**Sidewalk delivery robot: product brief**

**Who and why**
- Shops and small delivery firms send groceries and parcels over the last two kilometres. A van costs too much for one order.
- The robot drives itself along the pavement. The recipient unlocks it by phone and takes the goods out.

**Goals**
- Payload 20 kg, at least 60 litres
- At least 5 km/h, ramps up to 15%
- Turns round within 1.2 m
- Crosses 20 mm kerb lips; at least 80 mm of ground clearance between the wheels
- 6 hours a charge at 100 W average

**Size and mass**
- At most 1,000 mm long and 750 mm wide, for shop doors
- Top between 950 and 1,250 mm, to be seen over a car's bonnet and to stand in a van
- Goods go in over an edge no higher than 600 mm
- 55 kg empty, for two people to lift

**Must fit**
- Customers' 42 V, 5 A chargers for 36 V batteries

**Use and safety**
- Outdoors all year, in rain and wheel spray
- Stays locked, and stands on a 15% ramp, without power
- A bystander can stop it by hand, with no software involved
- Staff can push it away when its battery is flat
- Tyre and battery are changed without opening motors or electronics

**Volume and cost**
- 60 a year
- Build cost under €6,500; at most €8,000 for all tooling

**Who makes it**
- A general engineering firm with fabrication, machining, printing and assembly. Regional suppliers offer castings, mouldings, forgings, extrusions, springs, rubber, coatings and circuit boards.

---

## What the pavement asks of each wheel

The brief's masses give 75 kg laden. My pieces add up to about 63 kg empty, an estimate to be weighed, so I size for 83 kg: 204 N a wheel.

- **15% ramp:** 83 × 9.81 × 0.148 × 0.127 m / 4 = 3.8 N·m a wheel, before rolling loss.
- **Turn on the spot:** the tyres scrub. With wheels 550 mm apart lengthwise and 590 mm across, each needs 204 N × 275/403 × 0.127 m = 17.7 N·m at a friction of 1.0.
- **Parking:** 15.3 N·m for the whole robot.

Turning sets the peak torque, not climbing.

## Turning, loading and driving: the layout

| Choice | Alternative | Why it loses |
|---|---|---|
| Four driven wheels, skid steering | Steered front axle | At 35° of lock, 550/tan 35° gives a 785 mm radius at the rear axle, so a circle of 1.57 m even without the body's width |
| Direct-drive hub motors | Geared motors inboard | Each wheel needs a jointed shaft through the suspension |
| Independent sprung arms | Rigid axles | On uneven paving a wheel lifts and its drive is lost |
| Lid sloping 29° to a low nose | Flat lid at the 746 mm shoulder | The loading edge passes 600 mm |
| Folded and welded body | Moulded shell | Large moulds would have to be paid for by 60 bodies a year |

The cost aim decides the last row. The cameras and antennas sit in a bar on two posts, which lifts the top to 1,102 mm without a taller cargo body.

## A motor inside a scooter wheel

A 254 mm airless tyre leaves room for a stator 132 mm across and 24 mm long. The gap gives 2π × 66.25² × 24 mm³ = 0.66 N·m for each kPa of magnetic shear, so the rated 10 N·m asks 15 kPa and the 25 N·m peak 38 kPa. At 1.7 N·m/A the peak takes 15 A from a 20 A controller. At 125 rpm the robot does 6 km/h.

Two 6202 bearings stand 54 mm apart. In a turn, 149 N of side force at the ground puts 149 × 127/54 + 102 = about 450 N on one, well below its static rating of about 3.7 kN. The fixed axle is 15 mm in its bearings and upright, with an 8.5 mm bore for the lead. At the upright the turn bends it with 149 × 127 + 204 × 40 = 27 N·m, or 91 MPa in 42CrMo4; a kerb drop puts in more and is to be tested.

Each hub hides an 8 N·m spring-applied brake. Four hold 32 N·m, twice what the ramp asks.

The outer rim flange is a separate ring with six screws, so a tyre comes off with the motor shut.

## Fifty millimetres of travel

Two parallel arms, 101 mm between pivots, carry each upright and let the wheel rise 30 mm and fall 20 mm. The 4 mm spring wire gives 20 N/mm.

The top damper pin is 10 mm. If a kerb drop puts 4.3 kN into the damper, an estimate to be tested, the pin sees 2,150 N × 32.75 mm / 98 mm³ = 717 MPa. An 8 mm pin would see 1,400 MPa, beyond even the hardened 1,100 MPa steel I use.

Each tower cheek is one plate across the robot, so its holes set the left and right corners to each other.

## A dry bay that stays locked

One endless bulb seal runs round the opening. Under the roof it stands on a gutter, so rain from the roof runs off outside it with the lid open too. Two goosenecks swing the lid round that gutter. At 70° the two 80 N gas struts push at a 92 mm lever: 14.7 N·m against at most about 7 N·m of lid weight.

The recipient shuts a hand latch. A motor bolt in the nose then draws the lid down with its taper. That takes about 25 N of its 60 N, an estimate to be tested. Without power the bolt stays put. With lock and switch in the nose, no cable crosses the hinge.

## Materials and processes at 60 a year

| Pieces | Material | Process | What it asks of the shape |
|---|---|---|---|
| Spine, beams, end plates | Mild steel, 2–3 mm | Laser, brake, weld | Open channels, flat plates |
| Body shell, lid, camera bar | 5052 aluminium, 1.5–3 mm | Laser, brake; shell and bar welded | Flat faces, gaps at bend ends |
| Body frame | 6063 tube, 20 × 20 × 1.5 | Sawn | Straight cuts and mitres |
| Arms, uprights, post feet | 6061 plate | Milled | Rounded inside corners |
| Hub shell, cover, stator carrier | 6061 bar | Turned | Seats made in one chucking |
| Axle | 42CrMo4 | Turned, milled, ground | Seats ground between centres |
| Goosenecks, keeper, striker | Stainless 304 | Laser; keeper folded | Flat profiles |
| Wheel discs, bar cover | ASA | Vacuum forming | Sloping walls |
| Disc clips, lead guides | PA12 | Powder printing | Springs bend in the layers' plane |
| Liner, flat gaskets | Foam | Cut from sheet | Flat pieces |

Aluminium serves the mass aim: steel of the same gauge weighs 2.9 times as much. The welded chassis stays steel, which is cheap and keeps its strength beside the welds.

## Power, stopping and cables

I buy the battery (36 V, 20 Ah), stators, brakes, dampers, struts, lock, cameras and computer. A 40 A main fuse and a contactor feed four controllers, each through a 15 A fuse.

The stop button's contacts cut the contactor's coil and the brakes' supply directly. A spring-return key feeds the brakes from a standby battery so that staff can push the robot: 1.5 Ah at 3 A lasts half an hour.

Each motor lead leaves through its axle and lies in a bow between the arms, with a radius over 70 mm throughout the travel. Two plugs that cannot be swapped join body and chassis.

Computer, cameras and modem are there so that the robot can drive itself and be unlocked by phone. The software for both still has to be written and tested.

## Building it, and getting back in

Weld and coat the chassis; build the motors; hang arms, uprights and dampers; fit electrics, battery and deck. Weld and coat the body separately, then fit its lock, liner, seal, camera bar and lid. Lower it onto the chassis, run on six nuts and join the two plugs.

The battery comes down with its tray after ten screws, and its plug parts by itself. The computer tray comes out through the rear hatch.

## Check against the brief

| Target | Verdict |
|---|---|
| 20 kg, 60 litres | Volume met: about 72 litres up to the side walls' edge. Payload to be tested |
| 5 km/h, 15% ramp | Met: 6 km/h; 3.8 N·m plus rolling loss against 10 |
| Turn within 1.2 m | Met: 1.04 m over the body's corners |
| 20 mm lips | To be tested, laden: about 15 mm of front bump travel is left, and if a lip strikes the stops, the front springs must be stiffer |
| 80 mm clearance | Met: 90 mm under the towers at full bump |
| 6 hours at 100 W | Running time met with a new, warm battery: 720 Wh / 100 W = 7.2 h. Not shown for frost or an aged pack: if less than 600 Wh is left, it needs a larger one. Average draw to be tested |
| 1,000 × 750 mm | Met: 876 × 669 mm, with the arms level |
| Top 950–1,250 mm | Met: 1,102 mm |
| Loading edge 600 mm | Met: 547 mm over the lid's rests |
| 55 kg | **Missed:** about 63 kg. At least 8 kg must come out before release, and what that costs in strength has to be worked out. Until then four people lift it, one at each corner, at about 16 kg each |
| 42 V chargers | Rating met: 42 V, 5 A socket. Fit of the customers' plugs to be tested |
| Rain and spray | To be tested, and so are frost and summer heat in the closed electronics bays |
| Locked and braked without power | Braking met: 32 N·m against 15.3. The bolt stays; whether goods can pull the inside handle, which isn't in the model yet, is to be tested |
| Hand stop, pushing when flat | Met by separate contacts and, for half an hour of pushing, the standby battery |
| Tyre and battery change | Met: six rim screws free the tyre and ten tray screws the battery, with motor and spine shut |
| €6,500, €8,000 tooling | Not costed. Folded sheet, vacuum forming and printing serve it, but prices for pieces, work and tools have to be added up before release |

Trade-offs I accept:

- A full load uses about 15 mm of the front wheels' 30 mm bump travel.
- Reaching a motor controller means lifting the body and undoing twenty deck screws.
- The lock's emergency cord lies behind a hatch with eighteen screws.
- Until the bolt goes home, a latched lid may stand a few millimetres proud at the nose.
- Skid steering wears tyres.

The lower damper screw stays open. It ends in an M6 thread in one lug, and its bending there in a kerb drop has to be worked out, then its strength tested. If the thread is too weak, the screw's shoulder must also sit in a bore in that lug, as the arms' pivot screws do in theirs.

One risk I don't accept: a child who climbs into the bay could be shut in, so before release it needs a handle inside that frees both bolt and latch by hand, without power. That need is missed: the bolt sits in the nose and the latch leaves with the lid, so how one pull can free both and still let the lid swing up has to be worked out. Whether a small child can work it in the dark, and whether shifting goods can jam it or pull it, is to be tested. The model doesn't have this handle yet, and it still has the 8 kg that must come out.

design.py (build123d, millimetres) builds the pieces and their assembly, and ends with product, the parts list, where each made piece names the folder of its shop programs. Its other words: bodies: what moves as one, the first standing still; joins: how the copies of a body hold; joints: a tree, each at 0 in the pose drawn; stops: copies that meet at the end of a range; loops: pins that close a linkage; rolls: how it runs on the floor; springs: their two ends; cables: drawn only; order: each copy with the way it comes from, and how far; show: about six seconds of the product at work; along: threaded on before the wire is fixed; carries: the load of its use; yearly: how many are made in a year; spec: the ratings, loads, sizes and flows of such a product; drives: what moves each axis; tools: tool points with their payload. Part 1 of 5:

FILE: design.py
"""Sidewalk delivery robot: a folded aluminium cargo body on a skid-steered base with four sprung hub-motor wheels.

The nose points to -x, the robot's left side to -y.
"""
import math
from functools import cache

from build123d import *


SIDES = (-1, 1)

# Wheel: z runs outward along the axle, from the middle of the tyre
WHEELBASE, TRACK = 550, 590
TYRE_D, TYRE_W = 254, 66
TYRE_GROOVES = (-15, -5.5, 5.5, 15)
RIM_D, RIM_HALF = 165, 23  # seat of a 6.5 inch scooter rim
FLANGE_D, FLANGE_T = 184, 3
HUB_FACE = RIM_HALF + FLANGE_T
WELL_D, WELL_Z, WELL_RAMP, RIM_TAPS = 152, (-13, 13), 30, (11.5, 10.5)  # a bead slides up either ramp; the screws' holes end blind under them
TYRE_FREE_BORE, TYRE_BITE = 158, 1  # stretched by 4% onto the knurled seat, which bites that deep into it
RIM_RING_T, RIM_PILOT_D, SHELL_FACE = 4, 143, 24.5  # the outer flange is screwed on, so that a tyre is changed with the motor shut
DISC_D, DISC_T, DOME_D, DOME_TOP_D, DOME_H = 189, 2, 114, 102, 9.5
CLIP_FLANGE_D, CLIP_FLANGE_T, CLIP_WALL, CLIP_PLAY, CLIP_MOUTH = 66, 1.4, 2, 0.25, 26.6
CLIP_FINGERS, CLIP_FINGER_H, CLIP_SLOT, CLIP_BARB, CLIP_BARB_Z = 6, 5, 2, 0.5, (28.4, 29.6)
CLIP_FINGER_SPAN, CLIP_BARB_SPAN, CLIP_GAP_SPAN = 40, 10, 3  # degrees round the boss

# Hub motor: outer rotor, direct drive
ROTOR_D, ROTOR_Z, IRON_T, MAGNET_T, MAGNETS = 144, (-13, 17), 3, 2.5, 30
STATOR_D, STATOR_BORE, STACK_Z, SLOTS, COIL_END = 132, 92, (-8, 16), 27, 4
STACK = STACK_Z[1] - STACK_Z[0]
BEARING_D, BEARING_BORE, BEARING_W, INNER_RING_D = 35, 15, 11, 21.4  # 6202
BEARING_SEAT, JOURNAL_D = BEARING_D - 0.02, BEARING_BORE - 0.02  # N7 for the outer rings, which turn; g6 for the inner ones, which slide on
SHELL_FLOOR, COVER_FLOOR, END_PLAY, BEARING_RELIEF = 21, -22, 0.3, 0.6
BOSS_D, BOSS_TOP, CLIP_GROOVE_D, CLIP_GROOVE_Z = 42, 34.5, 40, (27, 30)
SPIGOT_END, COVER_END, SEAL_D, SEAL_W = -19.5, -39, 30, 5
COVER_SCREWS, COVER_SCREW_R = 6, 78.5
MANDREL_HOLE, MANDREL_TAP = 16, 14  # a guide mandrel, screwed into the axle's tip, leads the magnets over the stator
DRIVE_PINS, DRIVE_PIN_R, DRIVE_PIN, DRIVE_PIN_HOLE, DRIVE_PIN_TIP = 3, 30, (4, 12), 3.98, 14  # ISO 2338 m6; they turn the brake's disc
CIRCLIP_GROOVE_D, CIRCLIP_GROOVE_Z, CIRCLIP_T = 19, (10.1, 11.4), 1.2  # DIN 471 20
POTTING_Z = (-72, -40)
MOTOR_LEAD_D, MOTOR_LEAD_Z, MOTOR_PLUG_Y, MOTOR_PLUG_Z = 7.5, 152, 62, (-24, 28)  # screened, 3 x 1.5, 2 x 0.14 (brake) and 8 x 0.08 mm2 (Hall board)
# Between plug and guide the lead lies in a bow, whose radius stays over 70 through the wheel's whole travel
GUIDE_R, GUIDE_ANGLE, GUIDE_D, GUIDE_MOUTH, LEAD_BOW = 30, 25, 14, 10, (145, 154.5)
GUIDE_SCREWS, GUIDE_H, GUIDE_T, GUIDE_TAP = (14, 15), 11, 4, 13
CARRIER_GRIP, STATOR_GRIP = 0.04, 0.08  # interference
SLEEVE_D, AXLE_END, AXLE_THREAD, AXLE_BORE, COLLAR_D, SEAT_D = 20, -74, 14, 8.5, 24, 20
AXLE_FLAT, FLAT_Z, LEAD_EXIT_D, LEAD_EXIT_Z, AXLE_BORE_END = 6.5, (-59, -45), 8, -15.5, -12
KEY_W, KEY_L, KEYSEAT, KEYWAY = 6, 14, 3.5, 2.8  # DIN 6885 A 6 x 6 x 14
CARRIER_Z, CARRIER_RIM, CARRIER_RIM_D, CARRIER_HUB_D = (-10, 0, 10), -16, (80, 97), 32
WINDOW_D, WINDOW_R, BRAKE_SCREW_R, NOTCH_ANGLE, NOTCH_W = 18, 28, 33, 135, 8
HALL_TAP, PIVOT_TAP, HINGE_TAP = 7, 15, 14  # depths of the blind holes
BRAKE_D, BRAKE_H, BRAKE_POCKET_D = 84, 20, 85
HALL_R, HALL_SPAN, HALL_SCREW_R, HALL_SCREW_ANGLES, PCB_T = (27, 70.5), 64, 44.5, (70, 110), 1.6
ENCODER_RING, ENCODER_POLES = (56, 68, 2.5), 32

# Suspension: two parallel arms a corner; y runs outward
AXLE_Z = TYRE_D / 2
PIVOT_Y, LOWER_Z, ARM_GAP = 144, 132, 48
ARM_RUN, ARM_FALL = 99, 20
ARM_L, ARM_ANGLE = math.hypot(ARM_RUN, ARM_FALL), math.degrees(math.atan2(ARM_FALL, ARM_RUN))
DROOP, BUMP = -12, 17  # degrees of the arms: 20 mm down and 30 mm up
TOWER_HALF, CHEEK_T, CHEEK_Y, CHEEK_Z, TIE_Z = 40, 10, (126, 156), (120, 236), (165, 207)
BEAM_BOLTS = ((82, 177), (107, 196))
CHEEK_WINDOW, SHIM_T, SHIM_Y = (136, 24), 1, 70  # the shims are packed to the measured gap, 0.5 to 1.5 a side
ARM_T, EAR_T, WEB_START = 16, 10, 20
PIN_D, PIVOT_L, BUSH_D, BUSH_L, BUSH_FLANGE, THRUST_PLAY = 8, 25, 10, 10, (15, 1), 0.3  # ISO 7379 screws in iglidur GFM-0810-10, sold oversize for 10 H7
WASHER_T = 1.6  # ISO 7089 M6 and M8
PIN_HOLE = PIN_D + 0.05
EAR_X = TOWER_HALF + THRUST_PLAY + BUSH_FLANGE[1]
PIVOT_BORE_L = 13  # each pivot's shoulder stands so deep in an 8 H7 bore, which takes its bending
PIVOT_SEAT = TOWER_HALF - PIVOT_BORE_L
PIVOT_BAR_D, SPIGOT_D, SPIGOT_GRIP = 16, 12, 0.03
UPRIGHT_Y, UPRIGHT_T, UPRIGHT_Z, WAIST, WAIST_Z = PIVOT_Y + ARM_RUN, 24, (-26, 43, 67), 20, (-3, 21)
UPRIGHT_FACE = UPRIGHT_Y + UPRIGHT_T / 2 - TRACK / 2
SHOCK_TOP, SHOCK_FOOT = (133, 259), (240, 185)
SHOCK_L = math.dist(SHOCK_TOP, SHOCK_FOOT)
EYE_D, EYE_W, CLEVIS_GAP, CLEVIS_PIN = 15, 12, 12.2, 25
TOP_PIN_D, TOP_EYE_D, TOP_EYE_W = 10, 16, 9  # the upper eye is 18.4 across its corners, so the M20 x 1 collars pass over it
DAMPER_D, ROD_D, SEAT_UP, BUMP_STOP_L, COLLAR_H, SPRING_SEAT_D = 20, 7, 21, 10, 6, 30
SPRING_D, SPRING_WIRE, SPRING_COILS, SPRING_FITTED, SPRING_FREE = 29, 4, 8, 76, 88

# Chassis
SHEET, THIN, THICK = 2, 1.5, 3
SPINE_X, SPINE_HALF, SPINE_Z, FLANGE_HALF = (-378, 334), 75, 214, 121
DECK_T, DECK_GASKET_T, DECK_GAP, DECK_SCREW_PITCH, DECK_SCREW_Y = 2.5, 6, 4, 87.5, 89
STRAP_W, STRAP_T, STRAP_LUG_R, DECK_HOLE, DECK_SPACER_D = 14, 4, 11, 3.8, 6
WING_Z, WING_HALF = 272, 97
LAMP_Z, LAMP_SIZE, LAMP_SCREW_Y, LAMP_SCREW_Z = 274, (82, 22), 24, 256
BEAM_HALF, BEAM_BOTTOM, GLAND_Y = 120, 165, 14
BEAM_WINDOW, SPINE_DRAIN_Y, SPINE_DRAIN_D, PLUG_BRACKET_W = (112, 56), 42, 12, 30
BOX_HALF_L, BOX_HALF_W, BOX_Z, BOX_SCREW_Z, BOX_SCREW_PITCH = 192, 100, (157, 241), 228, 76
STUD_X, STUD_Y = (-358, -36, 293), 105
SCALLOP_Y, STUD_PAD, SOCKET_HOLE = 97, 32, 20  # the flanges are narrower between the studs, and a socket passes through the beam to the rear nuts
BATTERY, BATTERY_SCREWS, BATTERY_PLUG = (340, 170, 52), (150, 65), (0, -45)
BATTERY_HOLE, BATTERY_PLUG_SIZE, BATTERY_PLUG_IN, SOCKET_GASKET_T = (42, 26), (38, 20), 8, 5
POWER_PLATE, POWER_PLATE_SCREWS, POWER_PLATE_NOTCH = (440, 136, 6), (88, 58), (156, 58)
FUSE_BOX_AT, FUSE_BOX, FUSE_FLANGE, FUSE_SCREWS, FUSE_COVER, FUSE_COVER_SCREW = (45, 279), (90, 36, 28), (122, 50, 4), (54, 17), (94, 44, 16), 39
DECK_PLUG_X, DECK_PLUG_Y, PLUG_THREAD = 296, 30, 20
TAIL_FITTING_Y, TAIL_FUSE_Y, TAIL_FITTING_Z, TAIL_VENT_Z, PANEL_HOLE, VENT_HOLE = 24, 56, 256, 229, 22.3, 12.3

# Body
NOSE, NOSE_HALF, CORNER, HALF, TAIL = -395, 166, -312, 238, 462
FLOOR, KNEE, SHOULDER, SLOPE = 325, 134, 746, 29
ROOF, ROOF_X, ROOF_HALF, ROOF_PLATE_T = 854, (181, 403), 170, 3
RETURN, LEDGE, REAR_FLANGE, EAVE = 13, 22, 12, SHOULDER + 0.3
SIDE_T, WELD_GAP = THIN, 0.1
NOSE_LEDGE, CORNER_LEDGE, LID_REST = 40, 16, (26, 120)
BULB_D, BULB_WALL, BULB_IN, BULB_BEND_R, SEAL_GAP = 12, 2, 8, 15, 8  # the lid's seal: its middle lies BULB_IN from the edges of its lands
TUBE, TUBE_WALL, PARTITION = 20, 1.5, 258
OPENING, OPENING_Z, HATCH_HALF, HATCH_Z = (360, 320), 545, 210, (355, 735)
HATCH_SCREW_FRAME, HATCH_SPANS = (396, 344), (5, 4)  # the screws stand so close that the thin hatch squeezes its gasket between them too
HATCH_SCREWS = [(HATCH_SCREW_FRAME[0] * (i / HATCH_SPANS[0] - 0.5), OPENING_Z + HATCH_SCREW_FRAME[1] * (j / HATCH_SPANS[1] - 0.5))
                for i in range(HATCH_SPANS[0] + 1) for j in range(HATCH_SPANS[1] + 1) if i in (0, HATCH_SPANS[0]) or j in (0, HATCH_SPANS[1])]
HATCH_GASKET_T, HATCH_GAP, HATCH_SPACER_D, SEAL_WASHER_T = 3, 2, 8, 1
TRAY, TRAY_SCREWS, TRAY_GAP, VENT_Z = (340, 290, 4), [(-155, -130), (-155, 130), (155, -130), (155, 130), (-2, 20)], 22, 420
LINER_FLOOR_T, LINER_T, GUTTER_S = 20, 10, 72
NOSE_VOID, CORNER_VOID, LINER_PACKER = 30, 12, (90, (-130, -45, 45, 130))  # behind the liner, for the lock's and the lid switch's leads
LEAD_D, LEAD_PITCH, LEAD_OFF, LEAD_Z, LEAD_CLIPS_Y, RAIL_LEAD_X, RAIL_LEAD_HOLE = 3, 4.5, 5, 455, (70, 145), (300, 330, 360), 12
DRAIN = (216, -188)
DRAINS, BUTTON_PITCH, ROOF_WINDOW = [DRAIN, (405, 0)], 90, (335, 110, 190)  # a second drain for the electronics bay; the roof plate covers the window

# Lid; s runs up the slope from the knee, n square to it
LID_X, LID_RISE, LID_GAP, LIP_H, LIP_HALF, CREASE_R = (-403, 178), 73, 2, 11, 179, 8
HINGE, LID_OPEN = (225, 838), 70
RIB_Y, RIB_S, RIB_SECTION, LID_LINER_S = 152, (-490, 55), (24, 30), (-488, -10)
FRONT_RIB_DEPTH, STRIKER, STRIKER_WINDOW, STRIKER_SCREW_Y, STRIKER_SET = 36, (104, 28), (18, 14), 42, 2
NECK_R, NECK_T, NECK_SCREWS = (63, 83), 5, ((10, 54), (40, 54))
NECK_SPAN, NECK_ARM_W, LID_STOP_R = (165, 252), 21, 36
LUG_T, LUG_R, STRUT_LUG_W, STRUT_PIN = 4, 11, 40, 12
HINGE_BRACKET_T, HINGE_SCREWS, HINGE_PIN, HINGE_BUSH_L = 10, (-16, 10), 8, 7.5
# Shut, the struts lie one degree past dead centre, so the ring lifts little more than the lid's weight; from about 20 degrees they lift it.
STRUT_CRANK, STRUT_FOOT, STRUT_D, STRUT_ROD_D, STRUT_EXTENDED = (92, 267), (207, 590), 15, 6, 234
LATCH_X, LATCH_UP, LATCH_D, LATCH_HOLE, LATCH_DEPTH, LATCH_LIFT = 0, 47, 62, 50, 18, 40
LATCH_TONGUE, HOOK_R, HOOK_W, HOOK_TIP, SPINDLE_D, KNUCKLE_R, KNUCKLE_W = 20, 24, 8, -72, 3, 4.5, 14
KEEPER_SCREWS, KEEPER_DROP, KEEPER_SET, KEEPER_W, LATCH_PLAY = (-24, 24), 2, 1.5, 20, 0.3
# The lock hangs under the nose's flange, where a pull at the lip has no leverage; x runs up the flange
LOCK_CASE, LOCK_START, LOCK_GAP, BOLT_D, BOLT_STROKE, BOLT_TIP_D, BOLT_TAPER = (42, 60, 24), 7, 2, 10, 15, 3, 9
LOCK_SCREWS, GUSSET_Y, GUSSET_H, SWITCH_AT = [(x, y) for x in (21, 33) for y in (-20, 20)], 33, 50, (21, 90)
SWITCH_GAP = 1  # to the locked lid; the switch also sees a lid that is only latched, and still stands on its seal
RIVET_NUT = (7, 11)  # M5

# Camera bar
POST_X, POST_Y, POST, POST_R, POST_WALL = 299, 136, (60, 50), 6, 2
FOOT_FLANGE, FOOT_SPIGOT, FOOT_SCREWS, POST_SCREW_UP = 3, 14, (20, 15), 7
CABLE_HOLE, CABLE_WINDOW, WEEP_D = 25, 28, 3
POST_GROMMET, POST_LANE, CAMERA_LEAD_D, ANTENNA_LEAD_D, DRIP_LOOP = (32, 10, 4.5), 4, 3.5, 2.8, 24  # collar, its height, and the shank's length
BAR_Z, BAR_BEVEL, BAR_TAPER = (976, 1086), 12, 6
BAR_HALF_X, BAR_HALF_Y, BAR_FLAT, BAR_END = 71, 214, 170, 30
BAR_GASKET_T, BAR_GASKET_W, BAR_GAP, BAR_COVER_T, BAR_RIM_W, BAR_RIM_GAP, BAR_STANDOFF = 3, 7, 2, 2.4, 10, 0.15, 12
BAR_SCREWS, WEEP_HOLES = [(x, y) for x in (-50, 50) for y in (-160, -55, 55, 160)], [(0, -182), (0, 182)]
LENS_DOWN, SIDE_LENS_D, CAMERA_SCREWS, BEZEL_D = 22, 21, 32, 27
BRIDGE, BRIDGE_SCREWS, PATCH = (124, 90), (50, 30), (48, 8)
CELLULAR, CELLULAR_Y = (22, 90, 3), 140  # stuck under the plastic cover, clear above the rim

# Bought boxes on their mounting flanges: length, width, height, and the plugs on the top
UNIT_EAR, UNIT_FLANGE, PLUG_H = 10, 2.5, 8
UNITS = {
    "Motor controller": ((96, 60, 22), [(36, 0), (-36, 0), (0, 18), (0, -18), (36, 18)]),
    "Battery connector": ((50, 34, 18), [(-15, 0), (15, 0), (0, 0)]),
    "Contactor": ((44, 40, 46), [(-12, -10), (12, -10), (0, 11)]),
    "Inertial unit": ((30, 28, 12), [(0, 6), (0, -6)]),
    "Charge diode": ((36, 20, 16), [(-10, 0), (10, 0)]),
    "Computer": ((130, 100, 44), [(x, 40) for x in (-54, -36, -18, 0)] + [(54, y) for y in (36, 12, -12)] + [(-30, -40)]),
    "Modem": ((66, 50, 24), [(-22, 15), (0, 15), (-22, -14), (10, -14)]),
    "Satellite receiver": ((44, 40, 18), [(0, 11), (-11, -11), (11, -11)]),
    "Converter 12 V": ((76, 60, 28), [(-26, -18), (-26, 18), (0, 18), (26, 18), (26, -18), (0, -18)]),
    "Converter 5 V": ((44, 40, 20), [(-12, -10), (12, 10)]),
    "Standby battery": ((84, 56, 42), [(-30, -16), (30, 16)]),
}
SAFETY_BOARD, SAFETY_SCREWS, SAFETY_AT, SAFETY_GAP = (110, 80), (50, 35), (98, -20), 10
SAFETY_PLUGS = {"supply": (-36, -31), "chassis": (8, -31), "computer": (-36, 31), "stop": (-10, 31), "lid": (13, 31), "lock": (34, 31)}


def sin(degrees):
    return math.sin(math.radians(degrees))


def cos(degrees):
    return math.cos(math.radians(degrees))


def tan(degrees):
    return math.tan(math.radians(degrees))


def polar(radius, angle):
    return radius * cos(angle), radius * sin(angle)


def facing(point, way, x_dir=None):
    """A place whose z points that way."""
    return Plane(origin=point, x_dir=x_dir, z_dir=way).location


def four(x, y):
    return [(i * x, j * y) for i in SIDES for j in SIDES]


def mirrored(half):
    """An outline that is symmetric about x = 0, from its right half."""
    return [*half, *[(-x, y) for x, y in reversed(half)]]


def edges_of(corners):
    return list(zip(corners, corners[1:] + corners[:1]))


def inset(corners, distance):
    """An anticlockwise outline, moved inward by one distance, or by one for each edge."""
    steps = distance if isinstance(distance, list) else [distance] * len(corners)
    inward = [((Vector(b) - Vector(a)).normalized().rotate(Axis.Z, 90), step) for (a, b), step in zip(edges_of(corners), steps)]
    return [tuple(Vector(p) + (m * (a - b * m.dot(n)) + n * (b - a * m.dot(n))) / (1 - m.dot(n) ** 2))[:2] for p, (m, a), (n, b) in zip(corners, inward[-1:] + inward, inward)]


def section(*corners):
    """A half section of (radius, z) corners, to revolve about z."""
    return Plane.XZ * Face(Wire.make_polygon([Vector(p) for p in corners]))


def normal_of(corners):
    return sum((a.cross(b) for a, b in edges_of(corners)), Vector()).normalized()


def trimmed(corners, point, way):
    """What lies on that side of a point, of a flat outline."""
    kept = []
    for a, b in edges_of(corners):
        p, q = (a - point).dot(way), (b - point).dot(way)
        if p > -1e-6:
            kept.append(a)
        if p * q < 0 and min(abs(p), abs(q)) > 1e-6:
            kept.append(a + (b - a) * (p / (p - q)))
    return kept


def folded(faces, outside, t, radii=None, relief=0):
    """Sheet metal of thickness t behind flat faces. The first face looks to `outside`; each other one is a flange
    whose first two corners lie on an edge of an earlier face. Bends have an inside radius of t, or of radii[face]."""
    faces, bends = [[Vector(p) for p in face] for face in faces], []
    if normal_of(faces[0]).dot(Vector(outside)) < 0:
        faces[0].reverse()
    for k, (a, b, *_) in list(enumerate(faces))[1:]:
        root = (b - a).normalized()
        base, c, d = next((j, c, d) for j in range(k) for c, d in edges_of(faces[j]) if max((p - a).cross(root).length for p in (c, d)) < 1e-4)
        if (d - c).dot(root) > 0:
            faces[k].reverse()
        bends.append((base, k, c, (d - c).normalized(), (radii or {}).get(k, t)))
    normals, starts = [normal_of(face) for face in faces], []
    for base, k, corner, along, r in bends:
        n, m = normals[base], normals[k]
        setback = (r + t * (n.cross(m).dot(along) > 0)) * tan(n.get_angle(m) / 2)
        starts.append([corner + way * setback for way in (n.cross(along), along.cross(m))])
        faces[base], faces[k] = trimmed(faces[base], starts[-1][0], n.cross(along)), trimmed(faces[k], starts[-1][1], along.cross(m))
    solids = [Solid.extrude(Face(Wire.make_polygon(face)), n * -t) for face, n in zip(faces, normals)]
    for (base, k, _, along, r), pair in zip(bends, starts):
        n, m = normals[base], normals[k]
        spans = [[(p - s).dot(along) for p in faces[j] if (p - s).cross(along).length < 1e-4] for j, s in zip((base, k), pair)]
        a, b = pair[0] + along * (max(map(min, spans)) + relief), pair[0] + along * (min(map(max, spans)) - relief)
        centre = a - n * (r + t) if n.cross(m).dot(along) > 0 else a + n * r
        solids.append(Solid.revolve(Face(Wire.make_polygon([a, b, b - n * t, a - n * t])), n.get_angle(m), Axis(centre, n.cross(m))))
    return solids[0].fuse(*solids[1:]).clean()


def strip(profile, start, end):
    """The faces of a sheet that is bent to a (y, z) profile, from x = start to end."""
    return [[(start, *a), (end, *a), (end, *b), (start, *b)] for a, b in zip(profile, profile[1:])]


def flange(a, b, way, width, gaps=(0, 0)):
    """A rectangular flange on the edge from a to b, which stops short of the edge's ends by the gaps."""
    along, out = (Vector(b) - Vector(a)).normalized(), Vector(way).normalized() * width
    a, b = Vector(a) + along * gaps[0], Vector(b) - along * gaps[1]
    return [a, b, b + out, a + out]


def shock_length(lift):
    """Between the eyes, with the arms raised by that angle."""
    y, z = polar(ARM_L, lift - ARM_ANGLE)
    return math.dist(SHOCK_TOP, (SHOCK_FOOT[0] + y - ARM_RUN, SHOCK_FOOT[1] + z + ARM_FALL))


def on_slope(x, n=0):
    """The height at x of a plane that lies n above the sloping edge of the sides."""
    return SHOULDER + (x - KNEE) * tan(SLOPE) + n / cos(SLOPE)


def on_lid(x, y):
    return x, y, on_slope(x, min(LID_RISE, LID_GAP + (HALF - abs(y)) * tan(WING_ANGLE)))


def meet(*planes):
    """The point that three planes share."""
    (a, b, c), (p, q, r) = [plane.z_dir for plane in planes], [plane.z_dir.dot(plane.origin) for plane in planes]
    return (b.cross(c) * p + c.cross(a) * q + a.cross(b) * r) / a.dot(b.cross(c))


def bar_outline(less=0):
    half = [(BAR_END, -BAR_HALF_Y), (BAR_HALF_X, -BAR_FLAT), (BAR_HALF_X, BAR_FLAT), (BAR_END, BAR_HALF_Y)]
    return inset(mirrored(half), less)


def bar_corners(less, z):
    return [Vector(x, y, z - BAR_Z[0]) for x, y in bar_outline(less)]


# Sizes and frames that follow from the above
X, Y, Z = Vector(1, 0, 0), Vector(0, 1, 0), Vector(0, 0, 1)
LOW = (Align.CENTER, Align.CENTER, Align.MIN)
HIGH = (Align.CENTER, Align.CENTER, Align.MAX)
AXLE_TIP, AXLE_STEP = SHELL_FLOOR + BEARING_W, UPRIGHT_FACE - UPRIGHT_T + 4
SHOCK_IN, SHOCK_OUT = SHOCK_L - shock_length(BUMP), shock_length(DROOP) - SHOCK_L
SPRING_TOP = SHOCK_L - SEAT_UP - SPRING_FITTED
PIVOTS = [(y, z + up) for y, z in ((PIVOT_Y, LOWER_Z), (UPRIGHT_Y, LOWER_Z - ARM_FALL)) for up in (0, ARM_GAP)]
SPINE_FLOOR, DECK_Z = SPINE_Z + SHEET, FLOOR - DECK_T
FLANGE_Z, STRAP_Z = DECK_Z - DECK_GAP - SHEET, DECK_Z - DECK_GAP - STRAP_T
DECK_X, DECK_L = sum(SPINE_X) / 2, SPINE_X[1] - SPINE_X[0] + 2 * SHEET
FLANGE_SCREWS = [(DECK_X + k * DECK_SCREW_PITCH, side * DECK_SCREW_Y) for k in range(-3, 4) for side in SIDES]
STRAP_SCREWS = [(4 * DECK_SCREW_PITCH, k * DECK_SCREW_Y) for k in (-1, 0, 1)]  # from the deck's middle
DECK_SCREWS = [*FLANGE_SCREWS, *[(DECK_X + end * x, y) for end in SIDES for x, y in STRAP_SCREWS]]
FUSE_AT = Plane((FUSE_BOX_AT[0], SPINE_HALF, FUSE_BOX_AT[1]), -X, Y)
STUDS = [(x, side * STUD_Y) for x in STUD_X for side in SIDES]
BOX_SCREW_X = [k * BOX_SCREW_PITCH for k in range(-2, 3)]
PLAN = [(NOSE, -NOSE_HALF), (CORNER, -HALF), (TAIL, -HALF), (TAIL, HALF), (CORNER, HALF), (NOSE, NOSE_HALF)]
CHAMFER = Vector(NOSE - CORNER, NOSE_HALF - HALF).normalized()
INSIDE, FRAME_Y, FRAME_Z = HALF - SIDE_T, HALF - SIDE_T - TUBE / 2, (FLOOR + SHEET, SHOULDER - SIDE_T)
FRAME_X = (CORNER + 4, TAIL - 4)
HOOP_X = (PARTITION + THIN + TUBE / 2, TAIL - THIN - TUBE / 2)
RAIL_N = -SIDE_T - TUBE / 2
MITRE = -RAIL_N * tan(SLOPE / 2)
SLOPE_RAIL_S = ((FRAME_X[0] - KNEE + RAIL_N * sin(SLOPE)) / cos(SLOPE), -MITRE)
WING_ANGLE = math.degrees(math.atan2(LID_RISE - LID_GAP, HALF - ROOF_HALF))
LID_UNDER, NOSE_LAND = LID_RISE - THIN, LID_RISE - THIN - SEAL_GAP
SLOPE_AT = Plane((KNEE, 0, SHOULDER), (cos(SLOPE), 0, sin(SLOPE)), (-sin(SLOPE), 0, cos(SLOPE)))
LATCH_AT = Plane(on_lid(LATCH_X, -HALF + LATCH_UP * cos(WING_ANGLE)), -Y * cos(WING_ANGLE) - SLOPE_AT.z_dir * sin(WING_ANGLE), SLOPE_AT.z_dir * cos(WING_ANGLE) - Y * sin(WING_ANGLE))
LATCH_S = SLOPE_AT.to_local_coords(LATCH_AT.origin).X
LATCH_PIVOT = (16, -2)
WING_LAND = LATCH_AT.offset(-THIN - SEAL_GAP)  # what the seal stands on, under the left wing
HINGE_S, _, HINGE_N = SLOPE_AT.to_local_coords(Vector(HINGE[0], 0, HINGE[1]))
NECK_Y = RIB_Y - SHEET - NECK_T
STRUT_Y, HINGE_Y = NECK_Y, NECK_Y + NECK_T + BUSH_FLANGE[1] + (HINGE_PIN - HINGE_BUSH_L) / 2  # where the shoulders seat; all heads look into the bay
STRUT_BASE, HINGE_AT = Vector(STRUT_FOOT[0], 0, STRUT_FOOT[1]), Vector(HINGE[0], 0, HINGE[1])
STRUT_TOP = HINGE_AT + (X * STRUT_CRANK[0]).rotate(Axis.Y, -STRUT_CRANK[1])
STRUT_L, STRUT_LUG_Y = (STRUT_TOP - STRUT_BASE).length, STRUT_Y + LUG_T / 2
LID_STOP = polar(LID_STOP_R, NECK_SPAN[1] + SLOPE - LID_OPEN - math.degrees(math.asin((NECK_ARM_W + PIN_D) / 2 / LID_STOP_R)))  # x and z from the hinge
STRUT_IN = STRUT_L + STRUT_CRANK[0] - (HINGE_AT - STRUT_BASE).length
STRUT_STROKE = STRUT_EXTENDED - STRUT_L
NOSE_TOP = Plane((NOSE, 0, on_slope(NOSE, NOSE_LAND)), SLOPE_AT.x_dir, SLOPE_AT.z_dir)
LOCK_BOLT_AT = NOSE_TOP.from_local_coords((LOCK_START + LOCK_CASE[0], 0, -SHEET - LOCK_CASE[2] / 2))  # where the bolt leaves its case
REAR_BEVEL = Plane(((ROOF_X[1] + TAIL) / 2, 0, (ROOF + EAVE) / 2), Y, (ROOF - EAVE, 0, TAIL - ROOF_X[1]))
BUTTONS = [REAR_BEVEL.location * Pos(y, 0) for y in (0, BUTTON_PITCH)]
POST_Z = (ROOF + ROOF_PLATE_T + FOOT_FLANGE, BAR_Z[0] - FOOT_FLANGE)
POST_L = POST_Z[1] - POST_Z[0]
BAR_H, BAR_LEAN = BAR_Z[1] - BAR_Z[0], BAR_TAPER / (BAR_Z[1] - BAR_Z[0] - BAR_BEVEL)
FRONT_LENS = Plane((-BAR_HALF_X + LENS_DOWN * BAR_LEAN, 0, BAR_H - LENS_DOWN), -Y, (-1, 0, -BAR_LEAN))
SIDE_LENS = Plane((0, -BAR_HALF_Y + LENS_DOWN * BAR_LEAN, BAR_H - LENS_DOWN), X, (0, -1, -BAR_LEAN))
BAR_COVER_H = BAR_STANDOFF - SHEET + BAR_COVER_T - BAR_GAP
POWER_UNITS = [
    *[("Motor controller", Pos(end * 155, side * 35) * Rot(0, 0, 90 - 90 * end)) for end in SIDES for side in SIDES],
    ("Battery connector", Pos(BATTERY_PLUG)), ("Contactor", Pos(62, -32) * Rot(0, 0, 90)), ("Inertial unit", Pos(-12, -9)), ("Charge diode", Pos(-60, -36) * Rot(0, 0, 90)),
]
TRAY_UNITS = [("Computer", Pos(-85, 62)), ("Modem", Pos(42, 100)), ("Satellite receiver", Pos(128, 92)), ("Converter 12 V", Pos(-105, -70)), ("Converter 5 V", Pos(-10, -100)),
              ("Standby battery", Pos(90, -100))]
CLEARANCE = {3: 3.4, 4: 4.5, 5: 5.5, 6: 6.6, 8: 9}
CLINCH = {3: (4.2, 6.3), 4: (5.4, 7.9), 5: (6.4, 8.7)}  # hole and body
COUNTERSINK = {3: 6.72, 4: 9}  # ISO 10642
STANDOFF = {3: 4.2, 4: 7.1, 5: 7.1}


def unit_holes(name):
    length, width, _ = UNITS[name][0]
    return [(side * (length + UNIT_EAR) / 2, side * (width / 2 - 8)) for side in SIDES]


def unit_screws(units):
    return [place * Pos(hole) for name, place in units for hole in unit_holes(name)]


# ---------------------------------------------------------------- wheels


@cache
def make_axle():
    """Fixed and hollow, from heat-treated bar: the motor lead is potted in the bore, and its cores leave through the thick collar."""
    # Where they leave, the cores wear a glass-silk sleeve against chafing, which isn't drawn
    r, end, step, groove, (near, far) = JOURNAL_D / 2, AXLE_TIP, AXLE_STEP, CIRCLIP_GROOVE_D / 2, CIRCLIP_GROOVE_Z
    with BuildPart() as axle:
        revolve(section(
            (0, AXLE_BORE_END + AXLE_BORE / 2 * tan(20)), (AXLE_BORE / 2, AXLE_BORE_END), (AXLE_BORE / 2, AXLE_END + 0.5), (AXLE_BORE / 2 + 0.3, AXLE_END),
            (AXLE_THREAD / 2 - 1, AXLE_END), (AXLE_THREAD / 2, AXLE_END + 1), (AXLE_THREAD / 2, step), (r, step + 1), (r, COVER_FLOOR),
            (SEAT_D / 2, COVER_FLOOR), (SEAT_D / 2, COVER_FLOOR + 1), (COLLAR_D / 2, COVER_FLOOR + 2), (COLLAR_D / 2, CARRIER_Z[0]),
            (SEAT_D / 2, CARRIER_Z[0]), (SEAT_D / 2, SHELL_FLOOR - 0.5), (SEAT_D / 2 - 0.5, SHELL_FLOOR), (r, SHELL_FLOOR), (r, end - 0.5), (r - 0.5, end), (0, end)), Axis.Z)
        revolve(section((groove, near), (COLLAR_D / 2, near), (COLLAR_D / 2, far), (groove, far)), Axis.Z, mode=Mode.SUBTRACT)
        with Locations((0, 0, end)):
            Hole(6 / 2, MANDREL_TAP)
        with Locations(facing((0, 0, LEAD_EXIT_Z), Y)):
            Cylinder(LEAD_EXIT_D / 2, COLLAR_D, align=LOW, mode=Mode.SUBTRACT)
        with BuildSketch(Plane.XZ.offset(KEYSEAT - SEAT_D / 2)):
            SlotOverall(KEY_L, KEY_W, rotation=90)
        extrude(amount=-KEY_W, mode=Mode.SUBTRACT)
        with Locations((0, AXLE_FLAT + r, sum(FLAT_Z) / 2)):
            Box(2 * r, 2 * r, FLAT_Z[1] - FLAT_Z[0], mode=Mode.SUBTRACT)
    return axle.part


@cache
def make_axle_sleeve():
    """Clamps the inner bearing ring to the axle; the lip seal runs on it."""
    r, bore, length = SLEEVE_D / 2, BEARING_BORE / 2 + 0.025, COVER_FLOOR - BEARING_W - UPRIGHT_FACE
    with BuildPart() as sleeve:
        revolve(section((bore, 0), (r - 0.3, 0), (r, 0.3), (r, length - 0.8), (r - 0.4, length), (bore + 0.3, length), (bore, length - 0.3)), Axis.Z)
    return sleeve.part


@cache
def make_stator_carrier():
    """The stator's seat is a sleeve round the brake."""
    back, face, hub = CARRIER_Z
    bore, seat, inner, outer = (SEAT_D - CARRIER_GRIP) / 2, (STATOR_BORE + STATOR_GRIP) / 2, CARRIER_RIM_D[0] / 2, CARRIER_RIM_D[1] / 2
    with BuildPart() as carrier:
        revolve(section(
            (bore + 0.5, back), (inner, back), (inner, CARRIER_RIM), (outer, CARRIER_RIM), (outer, STACK_Z[0]), (seat, STACK_Z[0]), (seat, hub - 0.5), (seat - 0.5, hub),
            (BRAKE_POCKET_D / 2, hub), (BRAKE_POCKET_D / 2, face), (CARRIER_HUB_D / 2, face), (CARRIER_HUB_D / 2, hub), (bore, hub), (bore, back + 0.5)), Axis.Z)
        with PolarLocations(WINDOW_R, 3, 90):
            Hole(WINDOW_D / 2)
        with PolarLocations(BRAKE_SCREW_R, 3, 30):
            Hole(CLEARANCE[4] / 2)
        with Locations([(*polar(HALL_SCREW_R, angle), CARRIER_RIM) for angle in HALL_SCREW_ANGLES]):
            Cylinder(3 / 2, HALL_TAP, align=LOW, mode=Mode.SUBTRACT)
        with Locations(Rot(0, 0, NOTCH_ANGLE) * Pos(HALL_SCREW_R, 0, back)):
            Box(20, NOTCH_W, 10, align=HIGH, mode=Mode.SUBTRACT)
        Box(KEY_W, SEAT_D / 2 + KEYWAY, 40, align=(Align.CENTER, Align.MIN, Align.CENTER), mode=Mode.SUBTRACT)
    return carrier.part


@cache
def make_hub_shell():
    """Rim, rotor housing and outer bearing seat in one. The soaped tyre is pushed on over a fitting cone, which is screwed on in place of the rim ring."""
    ramp = (RIM_D - WELL_D) / 2 / tan(WELL_RAMP)
    seat, bore, pocket, floor = RIM_D / 2, ROTOR_D / 2 + 0.025, BEARING_SEAT / 2, SHELL_FLOOR + BEARING_W + END_PLAY
    boss, groove, pilot, ledge, pad = BOSS_D / 2, CLIP_GROOVE_D / 2, RIM_PILOT_D / 2, HUB_FACE - RIM_RING_T, DRIVE_PIN_R + 5
    with BuildPart() as shell:
        revolve(section(
            (bore + 2, -RIM_HALF), (seat - 0.5, -RIM_HALF), (seat, 0.5 - RIM_HALF), (seat, WELL_Z[0]), (WELL_D / 2, WELL_Z[0] + ramp), (WELL_D / 2, WELL_Z[1] - ramp), (seat, WELL_Z[1]),
            (seat, ledge - 1.5), (seat - 0.8, ledge), (pilot, ledge), (pilot, SHELL_FACE - 0.5), (pilot - 0.5, SHELL_FACE), (pad + 1.5, SHELL_FACE), (pad, HUB_FACE), (boss, HUB_FACE),
            (boss, CLIP_GROOVE_Z[0]), (groove, CLIP_GROOVE_Z[0]), (groove, CLIP_GROOVE_Z[1]), (boss, CLIP_GROOVE_Z[1]), (boss, BOSS_TOP - 2), (boss - 1.2, BOSS_TOP), (MANDREL_HOLE / 2, BOSS_TOP),
            (MANDREL_HOLE / 2, floor + BEARING_RELIEF), (BEARING_D / 2 - 3, floor + BEARING_RELIEF), (BEARING_D / 2 - 3, floor), (pocket, floor), (pocket, SHELL_FLOOR + 0.5), (pocket + 0.5, SHELL_FLOOR),
            (bore - 6, SHELL_FLOOR), (bore - 2, ROTOR_Z[1]), (bore, ROTOR_Z[1]), (bore, 2 - RIM_HALF)), Axis.Z)
        for z, depth, align in ((-RIM_HALF, RIM_TAPS[0], LOW), (ledge, RIM_TAPS[1], HIGH)):
            with Locations((0, 0, z)), PolarLocations(COVER_SCREW_R, COVER_SCREWS):
                Cylinder(4 / 2, depth, align=align, mode=Mode.SUBTRACT)
        with PolarLocations(DRIVE_PIN_R, DRIVE_PINS):
            Hole(DRIVE_PIN_HOLE / 2)
    return shell.part


@cache
def make_rim_ring():
    """The outer rim flange: it presses the tyre home against the cover. z = 0 is its outer face."""
    with BuildPart() as ring:
        Cylinder(FLANGE_D / 2, RIM_RING_T, align=HIGH)
        Hole(RIM_PILOT_D / 2 + 0.2)
        with PolarLocations(COVER_SCREW_R, COVER_SCREWS):
            CounterSinkHole(CLEARANCE[4] / 2, COUNTERSINK[4] / 2, counter_sink_angle=90)
    return ring.part


@cache
def make_hub_cover():
    """Inner rim flange, with the inner bearing and the lip seal."""
    spigot, pocket, boss, shoulder = ROTOR_D / 2, BEARING_SEAT / 2, BOSS_D / 2, COVER_FLOOR - BEARING_W
    with BuildPart() as cover:
        revolve(section(
            (SEAL_D / 2 + 0.4, COVER_END), (boss - 0.5, COVER_END), (boss, COVER_END + 0.5), (boss, -HUB_FACE - 5), (boss + 14, -HUB_FACE),
            (FLANGE_D / 2 - 0.5, -HUB_FACE), (FLANGE_D / 2, 0.5 - HUB_FACE), (FLANGE_D / 2, -RIM_HALF), (spigot, -RIM_HALF), (spigot, SPIGOT_END - 0.5), (spigot - 0.5, SPIGOT_END),
            (spigot - 3, SPIGOT_END), (spigot - 3, COVER_FLOOR), (pocket + 0.5, COVER_FLOOR), (pocket, COVER_FLOOR - 0.5), (pocket, shoulder),
            (SEAL_D / 2, shoulder), (SEAL_D / 2, COVER_END + 0.4)), Axis.Z)
        with PolarLocations(COVER_SCREW_R, COVER_SCREWS):
            Hole(CLEARANCE[4] / 2)
    return cover.part


@cache
def make_hall_board():
    inner, outer = HALL_R
    with BuildPart() as board:
        with BuildSketch():
            Circle(outer)
            Circle(inner, mode=Mode.SUBTRACT)
            Polygon((0, 0), polar(2 * outer, 90 - HALL_SPAN / 2), polar(2 * outer, 90 + HALL_SPAN / 2), align=None, mode=Mode.INTERSECT)
            with Locations([polar(HALL_SCREW_R, angle) for angle in HALL_SCREW_ANGLES]):
                Circle(3.2 / 2, mode=Mode.SUBTRACT)
        extrude(amount=PCB_T)
    return board.part


@cache
def make_wheel_disc(solid=False):
    """Vacuum-formed; solid gives the room under it."""
    with BuildPart() as form:
        with BuildSketch(Plane.XZ) as outline:
            Polygon((0, -DISC_T), (DISC_D / 2, -DISC_T), (DISC_D / 2, 0), (DOME_D / 2, 0), (DOME_TOP_D / 2, DOME_H), (0, DOME_H), align=None)
            if not solid:
                rise = DISC_T * math.tan(math.atan2(DOME_H, (DOME_D - DOME_TOP_D) / 2) / 2)
                Polygon((0, 0), (DISC_D / 2, 0), (DISC_D / 2, DISC_T), (DOME_D / 2 + rise, DISC_T), (DOME_TOP_D / 2 + rise, DOME_H + DISC_T), (0, DOME_H + DISC_T), align=None)
                Polygon((0, -DISC_T), (DISC_D / 2, -DISC_T), (DISC_D / 2, 0), (DOME_D / 2, 0), (DOME_TOP_D / 2, DOME_H), (0, DOME_H), align=None, mode=Mode.SUBTRACT)
            for height, radius in ((0, 4), (DISC_T, 2), (DOME_H, 4), (DOME_H + DISC_T, 6)):
                if corner := [v for v in outline.vertices() if 1 < v.X < DISC_D / 2 - 1 and abs(v.Y - height) < 0.01]:
                    fillet(corner, radius)
        revolve(axis=Axis.Z)
    return form.part


@cache
def make_disc_clip():
    """Bonded under the disc's raised centre. Six fingers run round the hub's boss and snap into its groove; the posts between them centre the disc."""
    boss, top, slot = BOSS_D / 2, HUB_FACE + DOME_H, CLIP_MOUTH + CLIP_FINGER_H
    bore, outer, tip, under = boss + CLIP_PLAY, boss + CLIP_PLAY + CLIP_WALL, boss - CLIP_BARB, top - CLIP_FLANGE_T
    heel = CLIP_GROOVE_Z[1] + (CLIP_GROOVE_Z[1] - CLIP_BARB_Z[1]) * CLIP_PLAY / CLIP_BARB  # the barb's back bears on the groove's edge
    with BuildPart(mode=Mode.PRIVATE) as relief:
        revolve(section((boss, slot), (outer + 1, slot), (outer + 1, slot + CLIP_SLOT), (boss, slot + CLIP_SLOT)), Axis.Z, CLIP_GAP_SPAN + CLIP_FINGER_SPAN)
        revolve(section((boss, HUB_FACE), (outer + 1, HUB_FACE), (outer + 1, slot), (boss, slot)), Axis.Z, CLIP_GAP_SPAN)
        with Locations(Rot(0, 0, CLIP_GAP_SPAN + CLIP_FINGER_SPAN) * facing((boss, 0, slot + CLIP_SLOT / 2), X)):
            Cylinder(CLIP_SLOT / 2, outer + 1 - boss, align=LOW)
    with BuildPart(mode=Mode.PRIVATE) as barb:
        revolve(section((bore, CLIP_MOUTH), (bore, heel), (tip, CLIP_BARB_Z[1]), (tip, CLIP_BARB_Z[0])), Axis.Z, CLIP_BARB_SPAN)
    with BuildPart() as clip:
        revolve(section((bore, CLIP_MOUTH), (outer, CLIP_MOUTH), (outer, under), (CLIP_FLANGE_D / 2, under), (CLIP_FLANGE_D / 2, top), (bore, top)), Axis.Z)
        with PolarLocations(0, CLIP_FINGERS):
            add(relief.part, mode=Mode.SUBTRACT)
        with PolarLocations(0, CLIP_FINGERS, CLIP_GAP_SPAN):
            add(barb.part)
    return clip.part


# ---------------------------------------------------------------- suspension

CHEEK_BORES = [(side * y, z, d) for side in SIDES for y, z, d in ((*PIVOTS[0], SPIGOT_D), (*PIVOTS[1], SPIGOT_D), (*SHOCK_TOP, TOP_PIN_D + 0.05))]
CHEEK_TAPS = [(side * y, z) for side in SIDES for y, z in BEAM_BOLTS]
BEAM_OUT = TOWER_HALF + SHIM_T + THICK
ARM_WEB = {"upper": (84, 40, 62), "lower": (44, 0, 0)}  # where the web ends, and the width and start of its notch
ARM_POCKET, ARM_CHANNEL = (72, 32, 12), (20, 9)  # the lower arm's channel clears the motor lead


@cache
def make_tower_cheek():
    """One plate carries the left and the right tower of an axle, and sets them to each other; it is faced to thickness, which sets the arms' end play. Drawn flat: x across the robot, y up."""
    (inner, outer), (bottom, knee), top = CHEEK_Y, CHEEK_Z, SHOCK_TOP[1] + 11
    with BuildPart() as cheek:
        with BuildSketch() as outline:
            Polygon(*mirrored([(inner, TIE_Z[0]), (inner, bottom), (outer, bottom), (outer, knee), (SHOCK_TOP[0] + 9, top), (SHOCK_TOP[0] - 12, top), (inner + 3, TIE_Z[1])]), align=None)
            fillet(outline.vertices().group_by(Axis.Y)[-1], 9)
            fillet([v for v in outline.vertices() if v.Y <= knee], 4)
            with Locations((0, sum(TIE_Z) / 2)):
                RectangleRounded(*CHEEK_WINDOW, 10, mode=Mode.SUBTRACT)
            for y, z, d in [*CHEEK_BORES, *[(y, z, 8) for y, z in CHEEK_TAPS]]:
                with Locations((y, z)):
                    Circle(d / 2, mode=Mode.SUBTRACT)
        extrude(amount=CHEEK_T)
    return cheek.part


@cache
def make_tower_shim():
    """Fills the room between a cheek and the beam's leg, so that the screws clamp without bending the leg. Drawn flat: x outward, y up."""
    with BuildPart() as shim:
        with BuildSketch():
            with Locations((SHIM_Y, TIE_Z[0])):
                RectangleRounded(BEAM_HALF - SHIM_Y, TIE_Z[1] - TIE_Z[0], 4, align=(Align.MIN, Align.MIN))
            with Locations(BEAM_BOLTS):
                Circle(CLEARANCE[8] / 2, mode=Mode.SUBTRACT)
        extrude(amount=SHIM_T)
    return shim.part


@cache
def make_pivot_bar():
    """Four of them, pressed into a pair of cheeks, make a rigid frame. Each holds both pivots of an arm in line, and sets the width that the arm straddles."""
    r, spigot, shoulder = PIVOT_BAR_D / 2, (SPIGOT_D + SPIGOT_GRIP) / 2, TOWER_HALF - CHEEK_T
    end = [(6 / 2, PIVOT_SEAT - PIVOT_TAP), (6 / 2, PIVOT_SEAT), (PIN_D / 2, PIVOT_SEAT), (PIN_D / 2, TOWER_HALF - 0.3), (PIN_D / 2 + 0.3, TOWER_HALF),
           (spigot - 0.5, TOWER_HALF), (spigot, TOWER_HALF - 1), (spigot, shoulder), (r, shoulder)]
    with BuildPart() as bar:
        revolve(section((0, end[0][1]), *end, *[(x, -z) for x, z in reversed(end)], (0, -end[0][1])), Axis.Z)
    return bar.part


def arm_outline(kind):
    """An H: two rails that carry the bushes, and the web between them."""
    end, notch, notch_start = ARM_WEB[kind]
    with BuildSketch() as outline:
        with Locations((0, ARM_L / 2)):
            Rectangle(2 * (EAR_X + EAR_T), ARM_L + ARM_T)
        for start, way in ((WEB_START, Align.MAX), (end, Align.MIN)):
            with Locations((0, start)):
                RectangleRounded(2 * EAR_X, 2 * ARM_L, 5.5, align=(Align.CENTER, way), mode=Mode.SUBTRACT)
        if notch:
            with Locations((0, notch_start)):
                RectangleRounded(notch, ARM_L, 10, align=(Align.CENTER, Align.MIN), mode=Mode.SUBTRACT)
    return outline.sketch


def arm_pocket():
    with BuildSketch() as pocket:
        with Locations((0, (WEB_START + ARM_WEB["upper"][2]) / 2)):
            RectangleRounded(*ARM_POCKET[:2], 6)
    return pocket.sketch


def arm(kind):
    with BuildPart() as wishbone:
        extrude(arm_outline(kind), amount=ARM_T / 2, both=True)
        with BuildSketch(Plane.YZ):
            with Locations((ARM_L / 2, 0)):
                SlotCenterToCenter(ARM_L, ARM_T)
            with Locations((0, 0), (ARM_L, 0)):
                Circle(BUSH_D / 2, mode=Mode.SUBTRACT)
        extrude(amount=2 * EAR_X, both=True, mode=Mode.INTERSECT)
    return wishbone.part


@cache
def make_lower_arm():
    with BuildPart() as wishbone:
        add(arm("lower"))
        with Locations((0, ARM_L / 2, ARM_T / 2)):
            Box(ARM_CHANNEL[0], ARM_L, ARM_CHANNEL[1], align=HIGH, mode=Mode.SUBTRACT)
    return wishbone.part


@cache
def make_upper_arm():
    with BuildPart() as wishbone:
        add(arm("upper"))
        extrude(Pos(0, 0, -ARM_T / 2) * arm_pocket(), amount=ARM_POCKET[2], mode=Mode.SUBTRACT)
    return wishbone.part

def upright_outline():
    """Seen along the axle: two pivot bars, the waist between them, and the clevis on top."""
    bottom, shoulder, top = UPRIGHT_Z
    lug, gap = CLEVIS_PIN - CLEVIS_GAP / 2, CLEVIS_GAP / 2
    with BuildSketch() as outline:
        Polygon(*mirrored([(TOWER_HALF, bottom), (TOWER_HALF, WAIST_Z[0]), (WAIST, WAIST_Z[0]), (WAIST, WAIST_Z[1]), (TOWER_HALF, WAIST_Z[1]),
                           (TOWER_HALF, shoulder), (lug, shoulder), (lug, top), (gap, top), (gap, shoulder)]), align=None)
        fillet([v for v in outline.vertices() if abs(v.X) <= WAIST and v.Y < top], 5.5)
        fillet([v for v in outline.vertices() if abs(v.X) == TOWER_HALF or v.Y == top], 2)
    return outline.sketch


@cache
def make_upright():
    """About the axle."""
    eye = (SHOCK_FOOT[0] - UPRIGHT_Y, SHOCK_FOOT[1] - AXLE_Z)
    with BuildPart() as upright:
        extrude(Plane.XZ * upright_outline(), amount=UPRIGHT_T / 2, both=True)
        Cylinder(BEARING_BORE / 2 + 0.01, UPRIGHT_T, rotation=(90, 0, 0), mode=Mode.SUBTRACT)
        with Locations([facing((side * TOWER_HALF, 0, z - AXLE_Z), X * side) for side in SIDES for _, z in PIVOTS[2:]]):
            Hole(PIN_D / 2, PIVOT_BORE_L)
            Hole(6 / 2, PIVOT_BORE_L + PIVOT_TAP)
        for side, d in ((-1, PIN_HOLE), (1, 6)):
            with Locations(facing((0, *eye), X * side)):
                Cylinder(d / 2, TOWER_HALF, align=LOW, mode=Mode.SUBTRACT)
        Cylinder(8 / 2, TOWER_HALF, align=HIGH, mode=Mode.SUBTRACT)
        with Locations([facing((side * GUIDE_SCREWS[0], -UPRIGHT_T / 2, GUIDE_SCREWS[1]), -Y) for side in SIDES]):
            Hole(4 / 2, GUIDE_TAP)
    return upright.part


GUIDE_END = Plane((0, GUIDE_R * (1 - cos(GUIDE_ANGLE)), GUIDE_H + GUIDE_R * sin(GUIDE_ANGLE)), X, (0, sin(GUIDE_ANGLE), cos(GUIDE_ANGLE)))


@cache
def make_lead_guide():
    """Holds the motor lead still where it leaves the axle, and lets it out of a flared mouth. The lead is pressed in through the slit.
    z = 0 is the upright's inner face, y is up."""
    feet, bore = [(side * GUIDE_SCREWS[0], GUIDE_SCREWS[1]) for side in SIDES], MOTOR_LEAD_D / 2 + 0.05
    start, bend = Plane.XY.offset(GUIDE_H), Axis((0, GUIDE_R, GUIDE_H), -X)
    with BuildPart() as guide:
        with BuildSketch():
            with Locations(feet):
                Circle(5)
        extrude(amount=GUIDE_H)
        with BuildSketch(start):
            for x, y in feet:
                SlotCenterPoint((x / 2, y / 2), (x, y), GUIDE_D - 2)
            Circle(GUIDE_D / 2 + 2)
        extrude(amount=GUIDE_T)
        for radii, mode in (((GUIDE_D / 2, GUIDE_D / 2), Mode.ADD), ((bore, bore + 1), Mode.SUBTRACT)):
            add(Solid.revolve(start * Face(Wire.make_circle(radii[0])), GUIDE_ANGLE, bend), mode=mode)
            add(GUIDE_END * revolve(section((0, 0), (radii[0], 0), (radii[1], GUIDE_MOUTH), (0, GUIDE_MOUTH)), Axis.Z, mode=Mode.PRIVATE), mode=mode)
        with Locations(feet):
            Hole(CLEARANCE[4] / 2)
        with BuildSketch(Plane.YZ):
            with BuildLine() as middle:
                arc = JernArc((0, GUIDE_H), (0, 1), GUIDE_R, -GUIDE_ANGLE)
                Line(arc @ 1, arc @ 1 + (arc % 1) * GUIDE_MOUTH)
            SlotArc(middle.wire(), MOTOR_LEAD_D - 1.5)
        extrude(amount=GUIDE_D, mode=Mode.SUBTRACT)
    return guide.part


@cache
def make_spring():
    with BuildPart() as spring:
        Cylinder(SPRING_D / 2, SPRING_FITTED, align=LOW)
        Hole(SPRING_D / 2 - SPRING_WIRE)
    return spring.part


@cache
def make_spring_collar():
    """M20 x 1 on the damper, knurled: one sets the ride height, and a second locks it."""
    # All four are drawn at the mean setting; level, the front ones stand 3 further up and the rear ones 4 further down
    r, bore = SPRING_SEAT_D / 2, DAMPER_D / 2
    with BuildPart() as collar:
        revolve(section((bore, 0), (r - 0.5, 0), (r, 0.5), (r, COLLAR_H - 0.5), (r - 0.5, COLLAR_H), (bore, COLLAR_H)), Axis.Z)
    return collar.part


SPACER = (15, TOP_PIN_D + 0.2, TOWER_HALF - CHEEK_T - TOP_EYE_W / 2 - 0.2)  # outside, bore, length


@cache
def make_shock_spacer():
    with BuildPart() as spacer:
        Cylinder(SPACER[0] / 2, SPACER[2], align=LOW)
        Hole(SPACER[1] / 2)
    return spacer.part


# ---------------------------------------------------------------- chassis

GLAND_D = 16


def scallops():
    """What is cut from flanges, gasket and deck between the studs."""
    with BuildSketch() as cuts:
        for a, b in zip(STUD_X, STUD_X[1:]):
            with Locations([((a + b) / 2, side * (SCALLOP_Y + 40)) for side in SIDES]):
                RectangleRounded(b - a - 2 * STUD_PAD, 80, 20)
    return cuts.sketch


@cache
def make_spine():
    """A hat channel, open at the top; at each end its flanges and their bends are cut away for a strap."""
    with BuildPart() as spine:
        add(folded(strip(mirrored([(FLANGE_HALF, FLANGE_Z), (SPINE_HALF, FLANGE_Z), (SPINE_HALF, SPINE_Z)]), *SPINE_X), -Z, SHEET))
        with BuildSketch():
            with Locations(STUDS):
                Circle(7.5 / 2)
            with Locations(four(WHEELBASE / 2, GLAND_Y)):
                Circle(GLAND_D / 2 + 0.2)
            with Locations(four(WHEELBASE / 2, SPINE_DRAIN_Y)):
                Circle(SPINE_DRAIN_D / 2)
            with Locations(four(*POWER_PLATE_SCREWS)):
                Circle(CLEARANCE[5] / 2)
            with Locations(FLANGE_SCREWS):
                Circle(CLINCH[3][0] / 2)
            with Locations(BATTERY_PLUG):
                RectangleRounded(*BATTERY_HOLE, 4)
            add(scallops())
        extrude(amount=FLOOR, mode=Mode.SUBTRACT)
        with Locations([(DECK_X + end * (DECK_L - STRAP_W) / 2, 0, STRAP_Z) for end in SIDES]):
            Box(STRAP_W, 2 * FLANGE_HALF, 2 * STRAP_T, align=LOW, mode=Mode.SUBTRACT)
        with BuildSketch(FUSE_AT):
            RectangleRounded(FUSE_BOX[0] + 1, FUSE_BOX[1] + 1, 4)
            with Locations(four(*FUSE_SCREWS)):
                Circle(CLINCH[4][0] / 2)
        extrude(amount=-SHEET, mode=Mode.SUBTRACT)
    return spine.part


def end_plate():
    """Closes the spine, up to the strap; its wings carry the strap's ends. Drawn flat: x across the robot, y up."""
    with BuildSketch() as outline:
        Polygon(*mirrored([(SPINE_HALF, SPINE_Z), (SPINE_HALF, WING_Z), (WING_HALF, STRAP_Z)]), align=None)
    return outline.sketch


@cache
def make_nose_plate():
    with BuildPart() as plate:
        with BuildSketch():
            add(end_plate())
            with Locations((0, LAMP_Z)):
                RectangleRounded(*LAMP_SIZE, 2.5, mode=Mode.SUBTRACT)
            with Locations([(side * LAMP_SCREW_Y, LAMP_SCREW_Z) for side in SIDES]):
                Circle(CLEARANCE[3] / 2, mode=Mode.SUBTRACT)
        extrude(amount=SHEET)
    return plate.part


@cache
def make_tail_plate():
    with BuildPart() as plate:
        extrude(end_plate(), amount=SHEET)
        with Locations([(side * TAIL_FITTING_Y, TAIL_FITTING_Z) for side in SIDES]):
            Hole(PANEL_HOLE / 2)
        with Locations((-TAIL_FUSE_Y, TAIL_FITTING_Z), (TAIL_FUSE_Y, TAIL_FITTING_Z), (0, TAIL_VENT_Z)):
            Hole(VENT_HOLE / 2)
    return plate.part


@cache
def make_end_strap():
    """Welded all along to the end plate and to the spine's walls and flanges, and dressed flush: with the flanges it makes one flat, closed land for the gasket.
    x = 0 is the deck's middle."""
    with BuildPart() as strap:
        with BuildSketch() as outline:
            with Locations((DECK_L / 2, 0)):
                Rectangle(STRAP_W, 2 * FLANGE_HALF, align=(Align.MAX, Align.CENTER))
            fillet(outline.vertices().group_by(Axis.X)[-1], 4)
            with Locations((DECK_L / 2 - STRAP_LUG_R - 1, 0)):
                Circle(STRAP_LUG_R)
            with Locations(STRAP_SCREWS):
                Circle(3 / 2, mode=Mode.SUBTRACT)
        extrude(amount=STRAP_T)
    return strap.part


@cache
def make_axle_beam():
    """A channel, open below and wider than the pair of cheeks that it takes; x runs along it. It is welded to the spine round its window too."""
    with BuildPart() as beam:
        add(folded(strip(mirrored([(BEAM_OUT, BEAM_BOTTOM - 2), (BEAM_OUT, SPINE_Z)]), -BEAM_HALF, BEAM_HALF), Y, THICK))
        with Locations([facing((y, 0, z), Y) for y, z in CHEEK_TAPS]):
            Hole(CLEARANCE[8] / 2)
        with BuildSketch(Plane.XY.offset(SPINE_Z)):
            RectangleRounded(*BEAM_WINDOW, 12)
            with Locations(four(STUD_Y, STUD_X[2] - WHEELBASE / 2)):
                Circle(SOCKET_HOLE / 2)
        extrude(amount=-THICK, mode=Mode.SUBTRACT)
    return beam.part


@cache
def make_plug_bracket():
    """Hangs from the beam, and holds a motor's socket. Drawn flat about the socket, y up."""
    with BuildPart() as bracket:
        with BuildSketch():
            Circle(PLUG_BRACKET_W / 2)
            Rectangle(PLUG_BRACKET_W, SPINE_Z - THICK - MOTOR_LEAD_Z, align=(Align.CENTER, Align.MIN))
            Circle(GLAND_D / 2 + 0.2, mode=Mode.SUBTRACT)
        extrude(amount=SHEET)
    return bracket.part


@cache
def make_box_rail():
    """The ledge of the battery box, on the spine's right side."""
    face = BOX_HALF_W - THIN
    with BuildPart() as rail:
        add(folded(strip([(SPINE_HALF, BOX_Z[1]), (face, BOX_Z[1]), (face, BOX_SCREW_Z - 10)], SHEET + 0.5 - BOX_HALF_L, BOX_HALF_L - SHEET - 0.5), Z, THIN))
        with Locations([facing((x, face, BOX_SCREW_Z), Y) for x in BOX_SCREW_X]):
            Hole(CLINCH[5][0] / 2, THIN)
    return rail.part
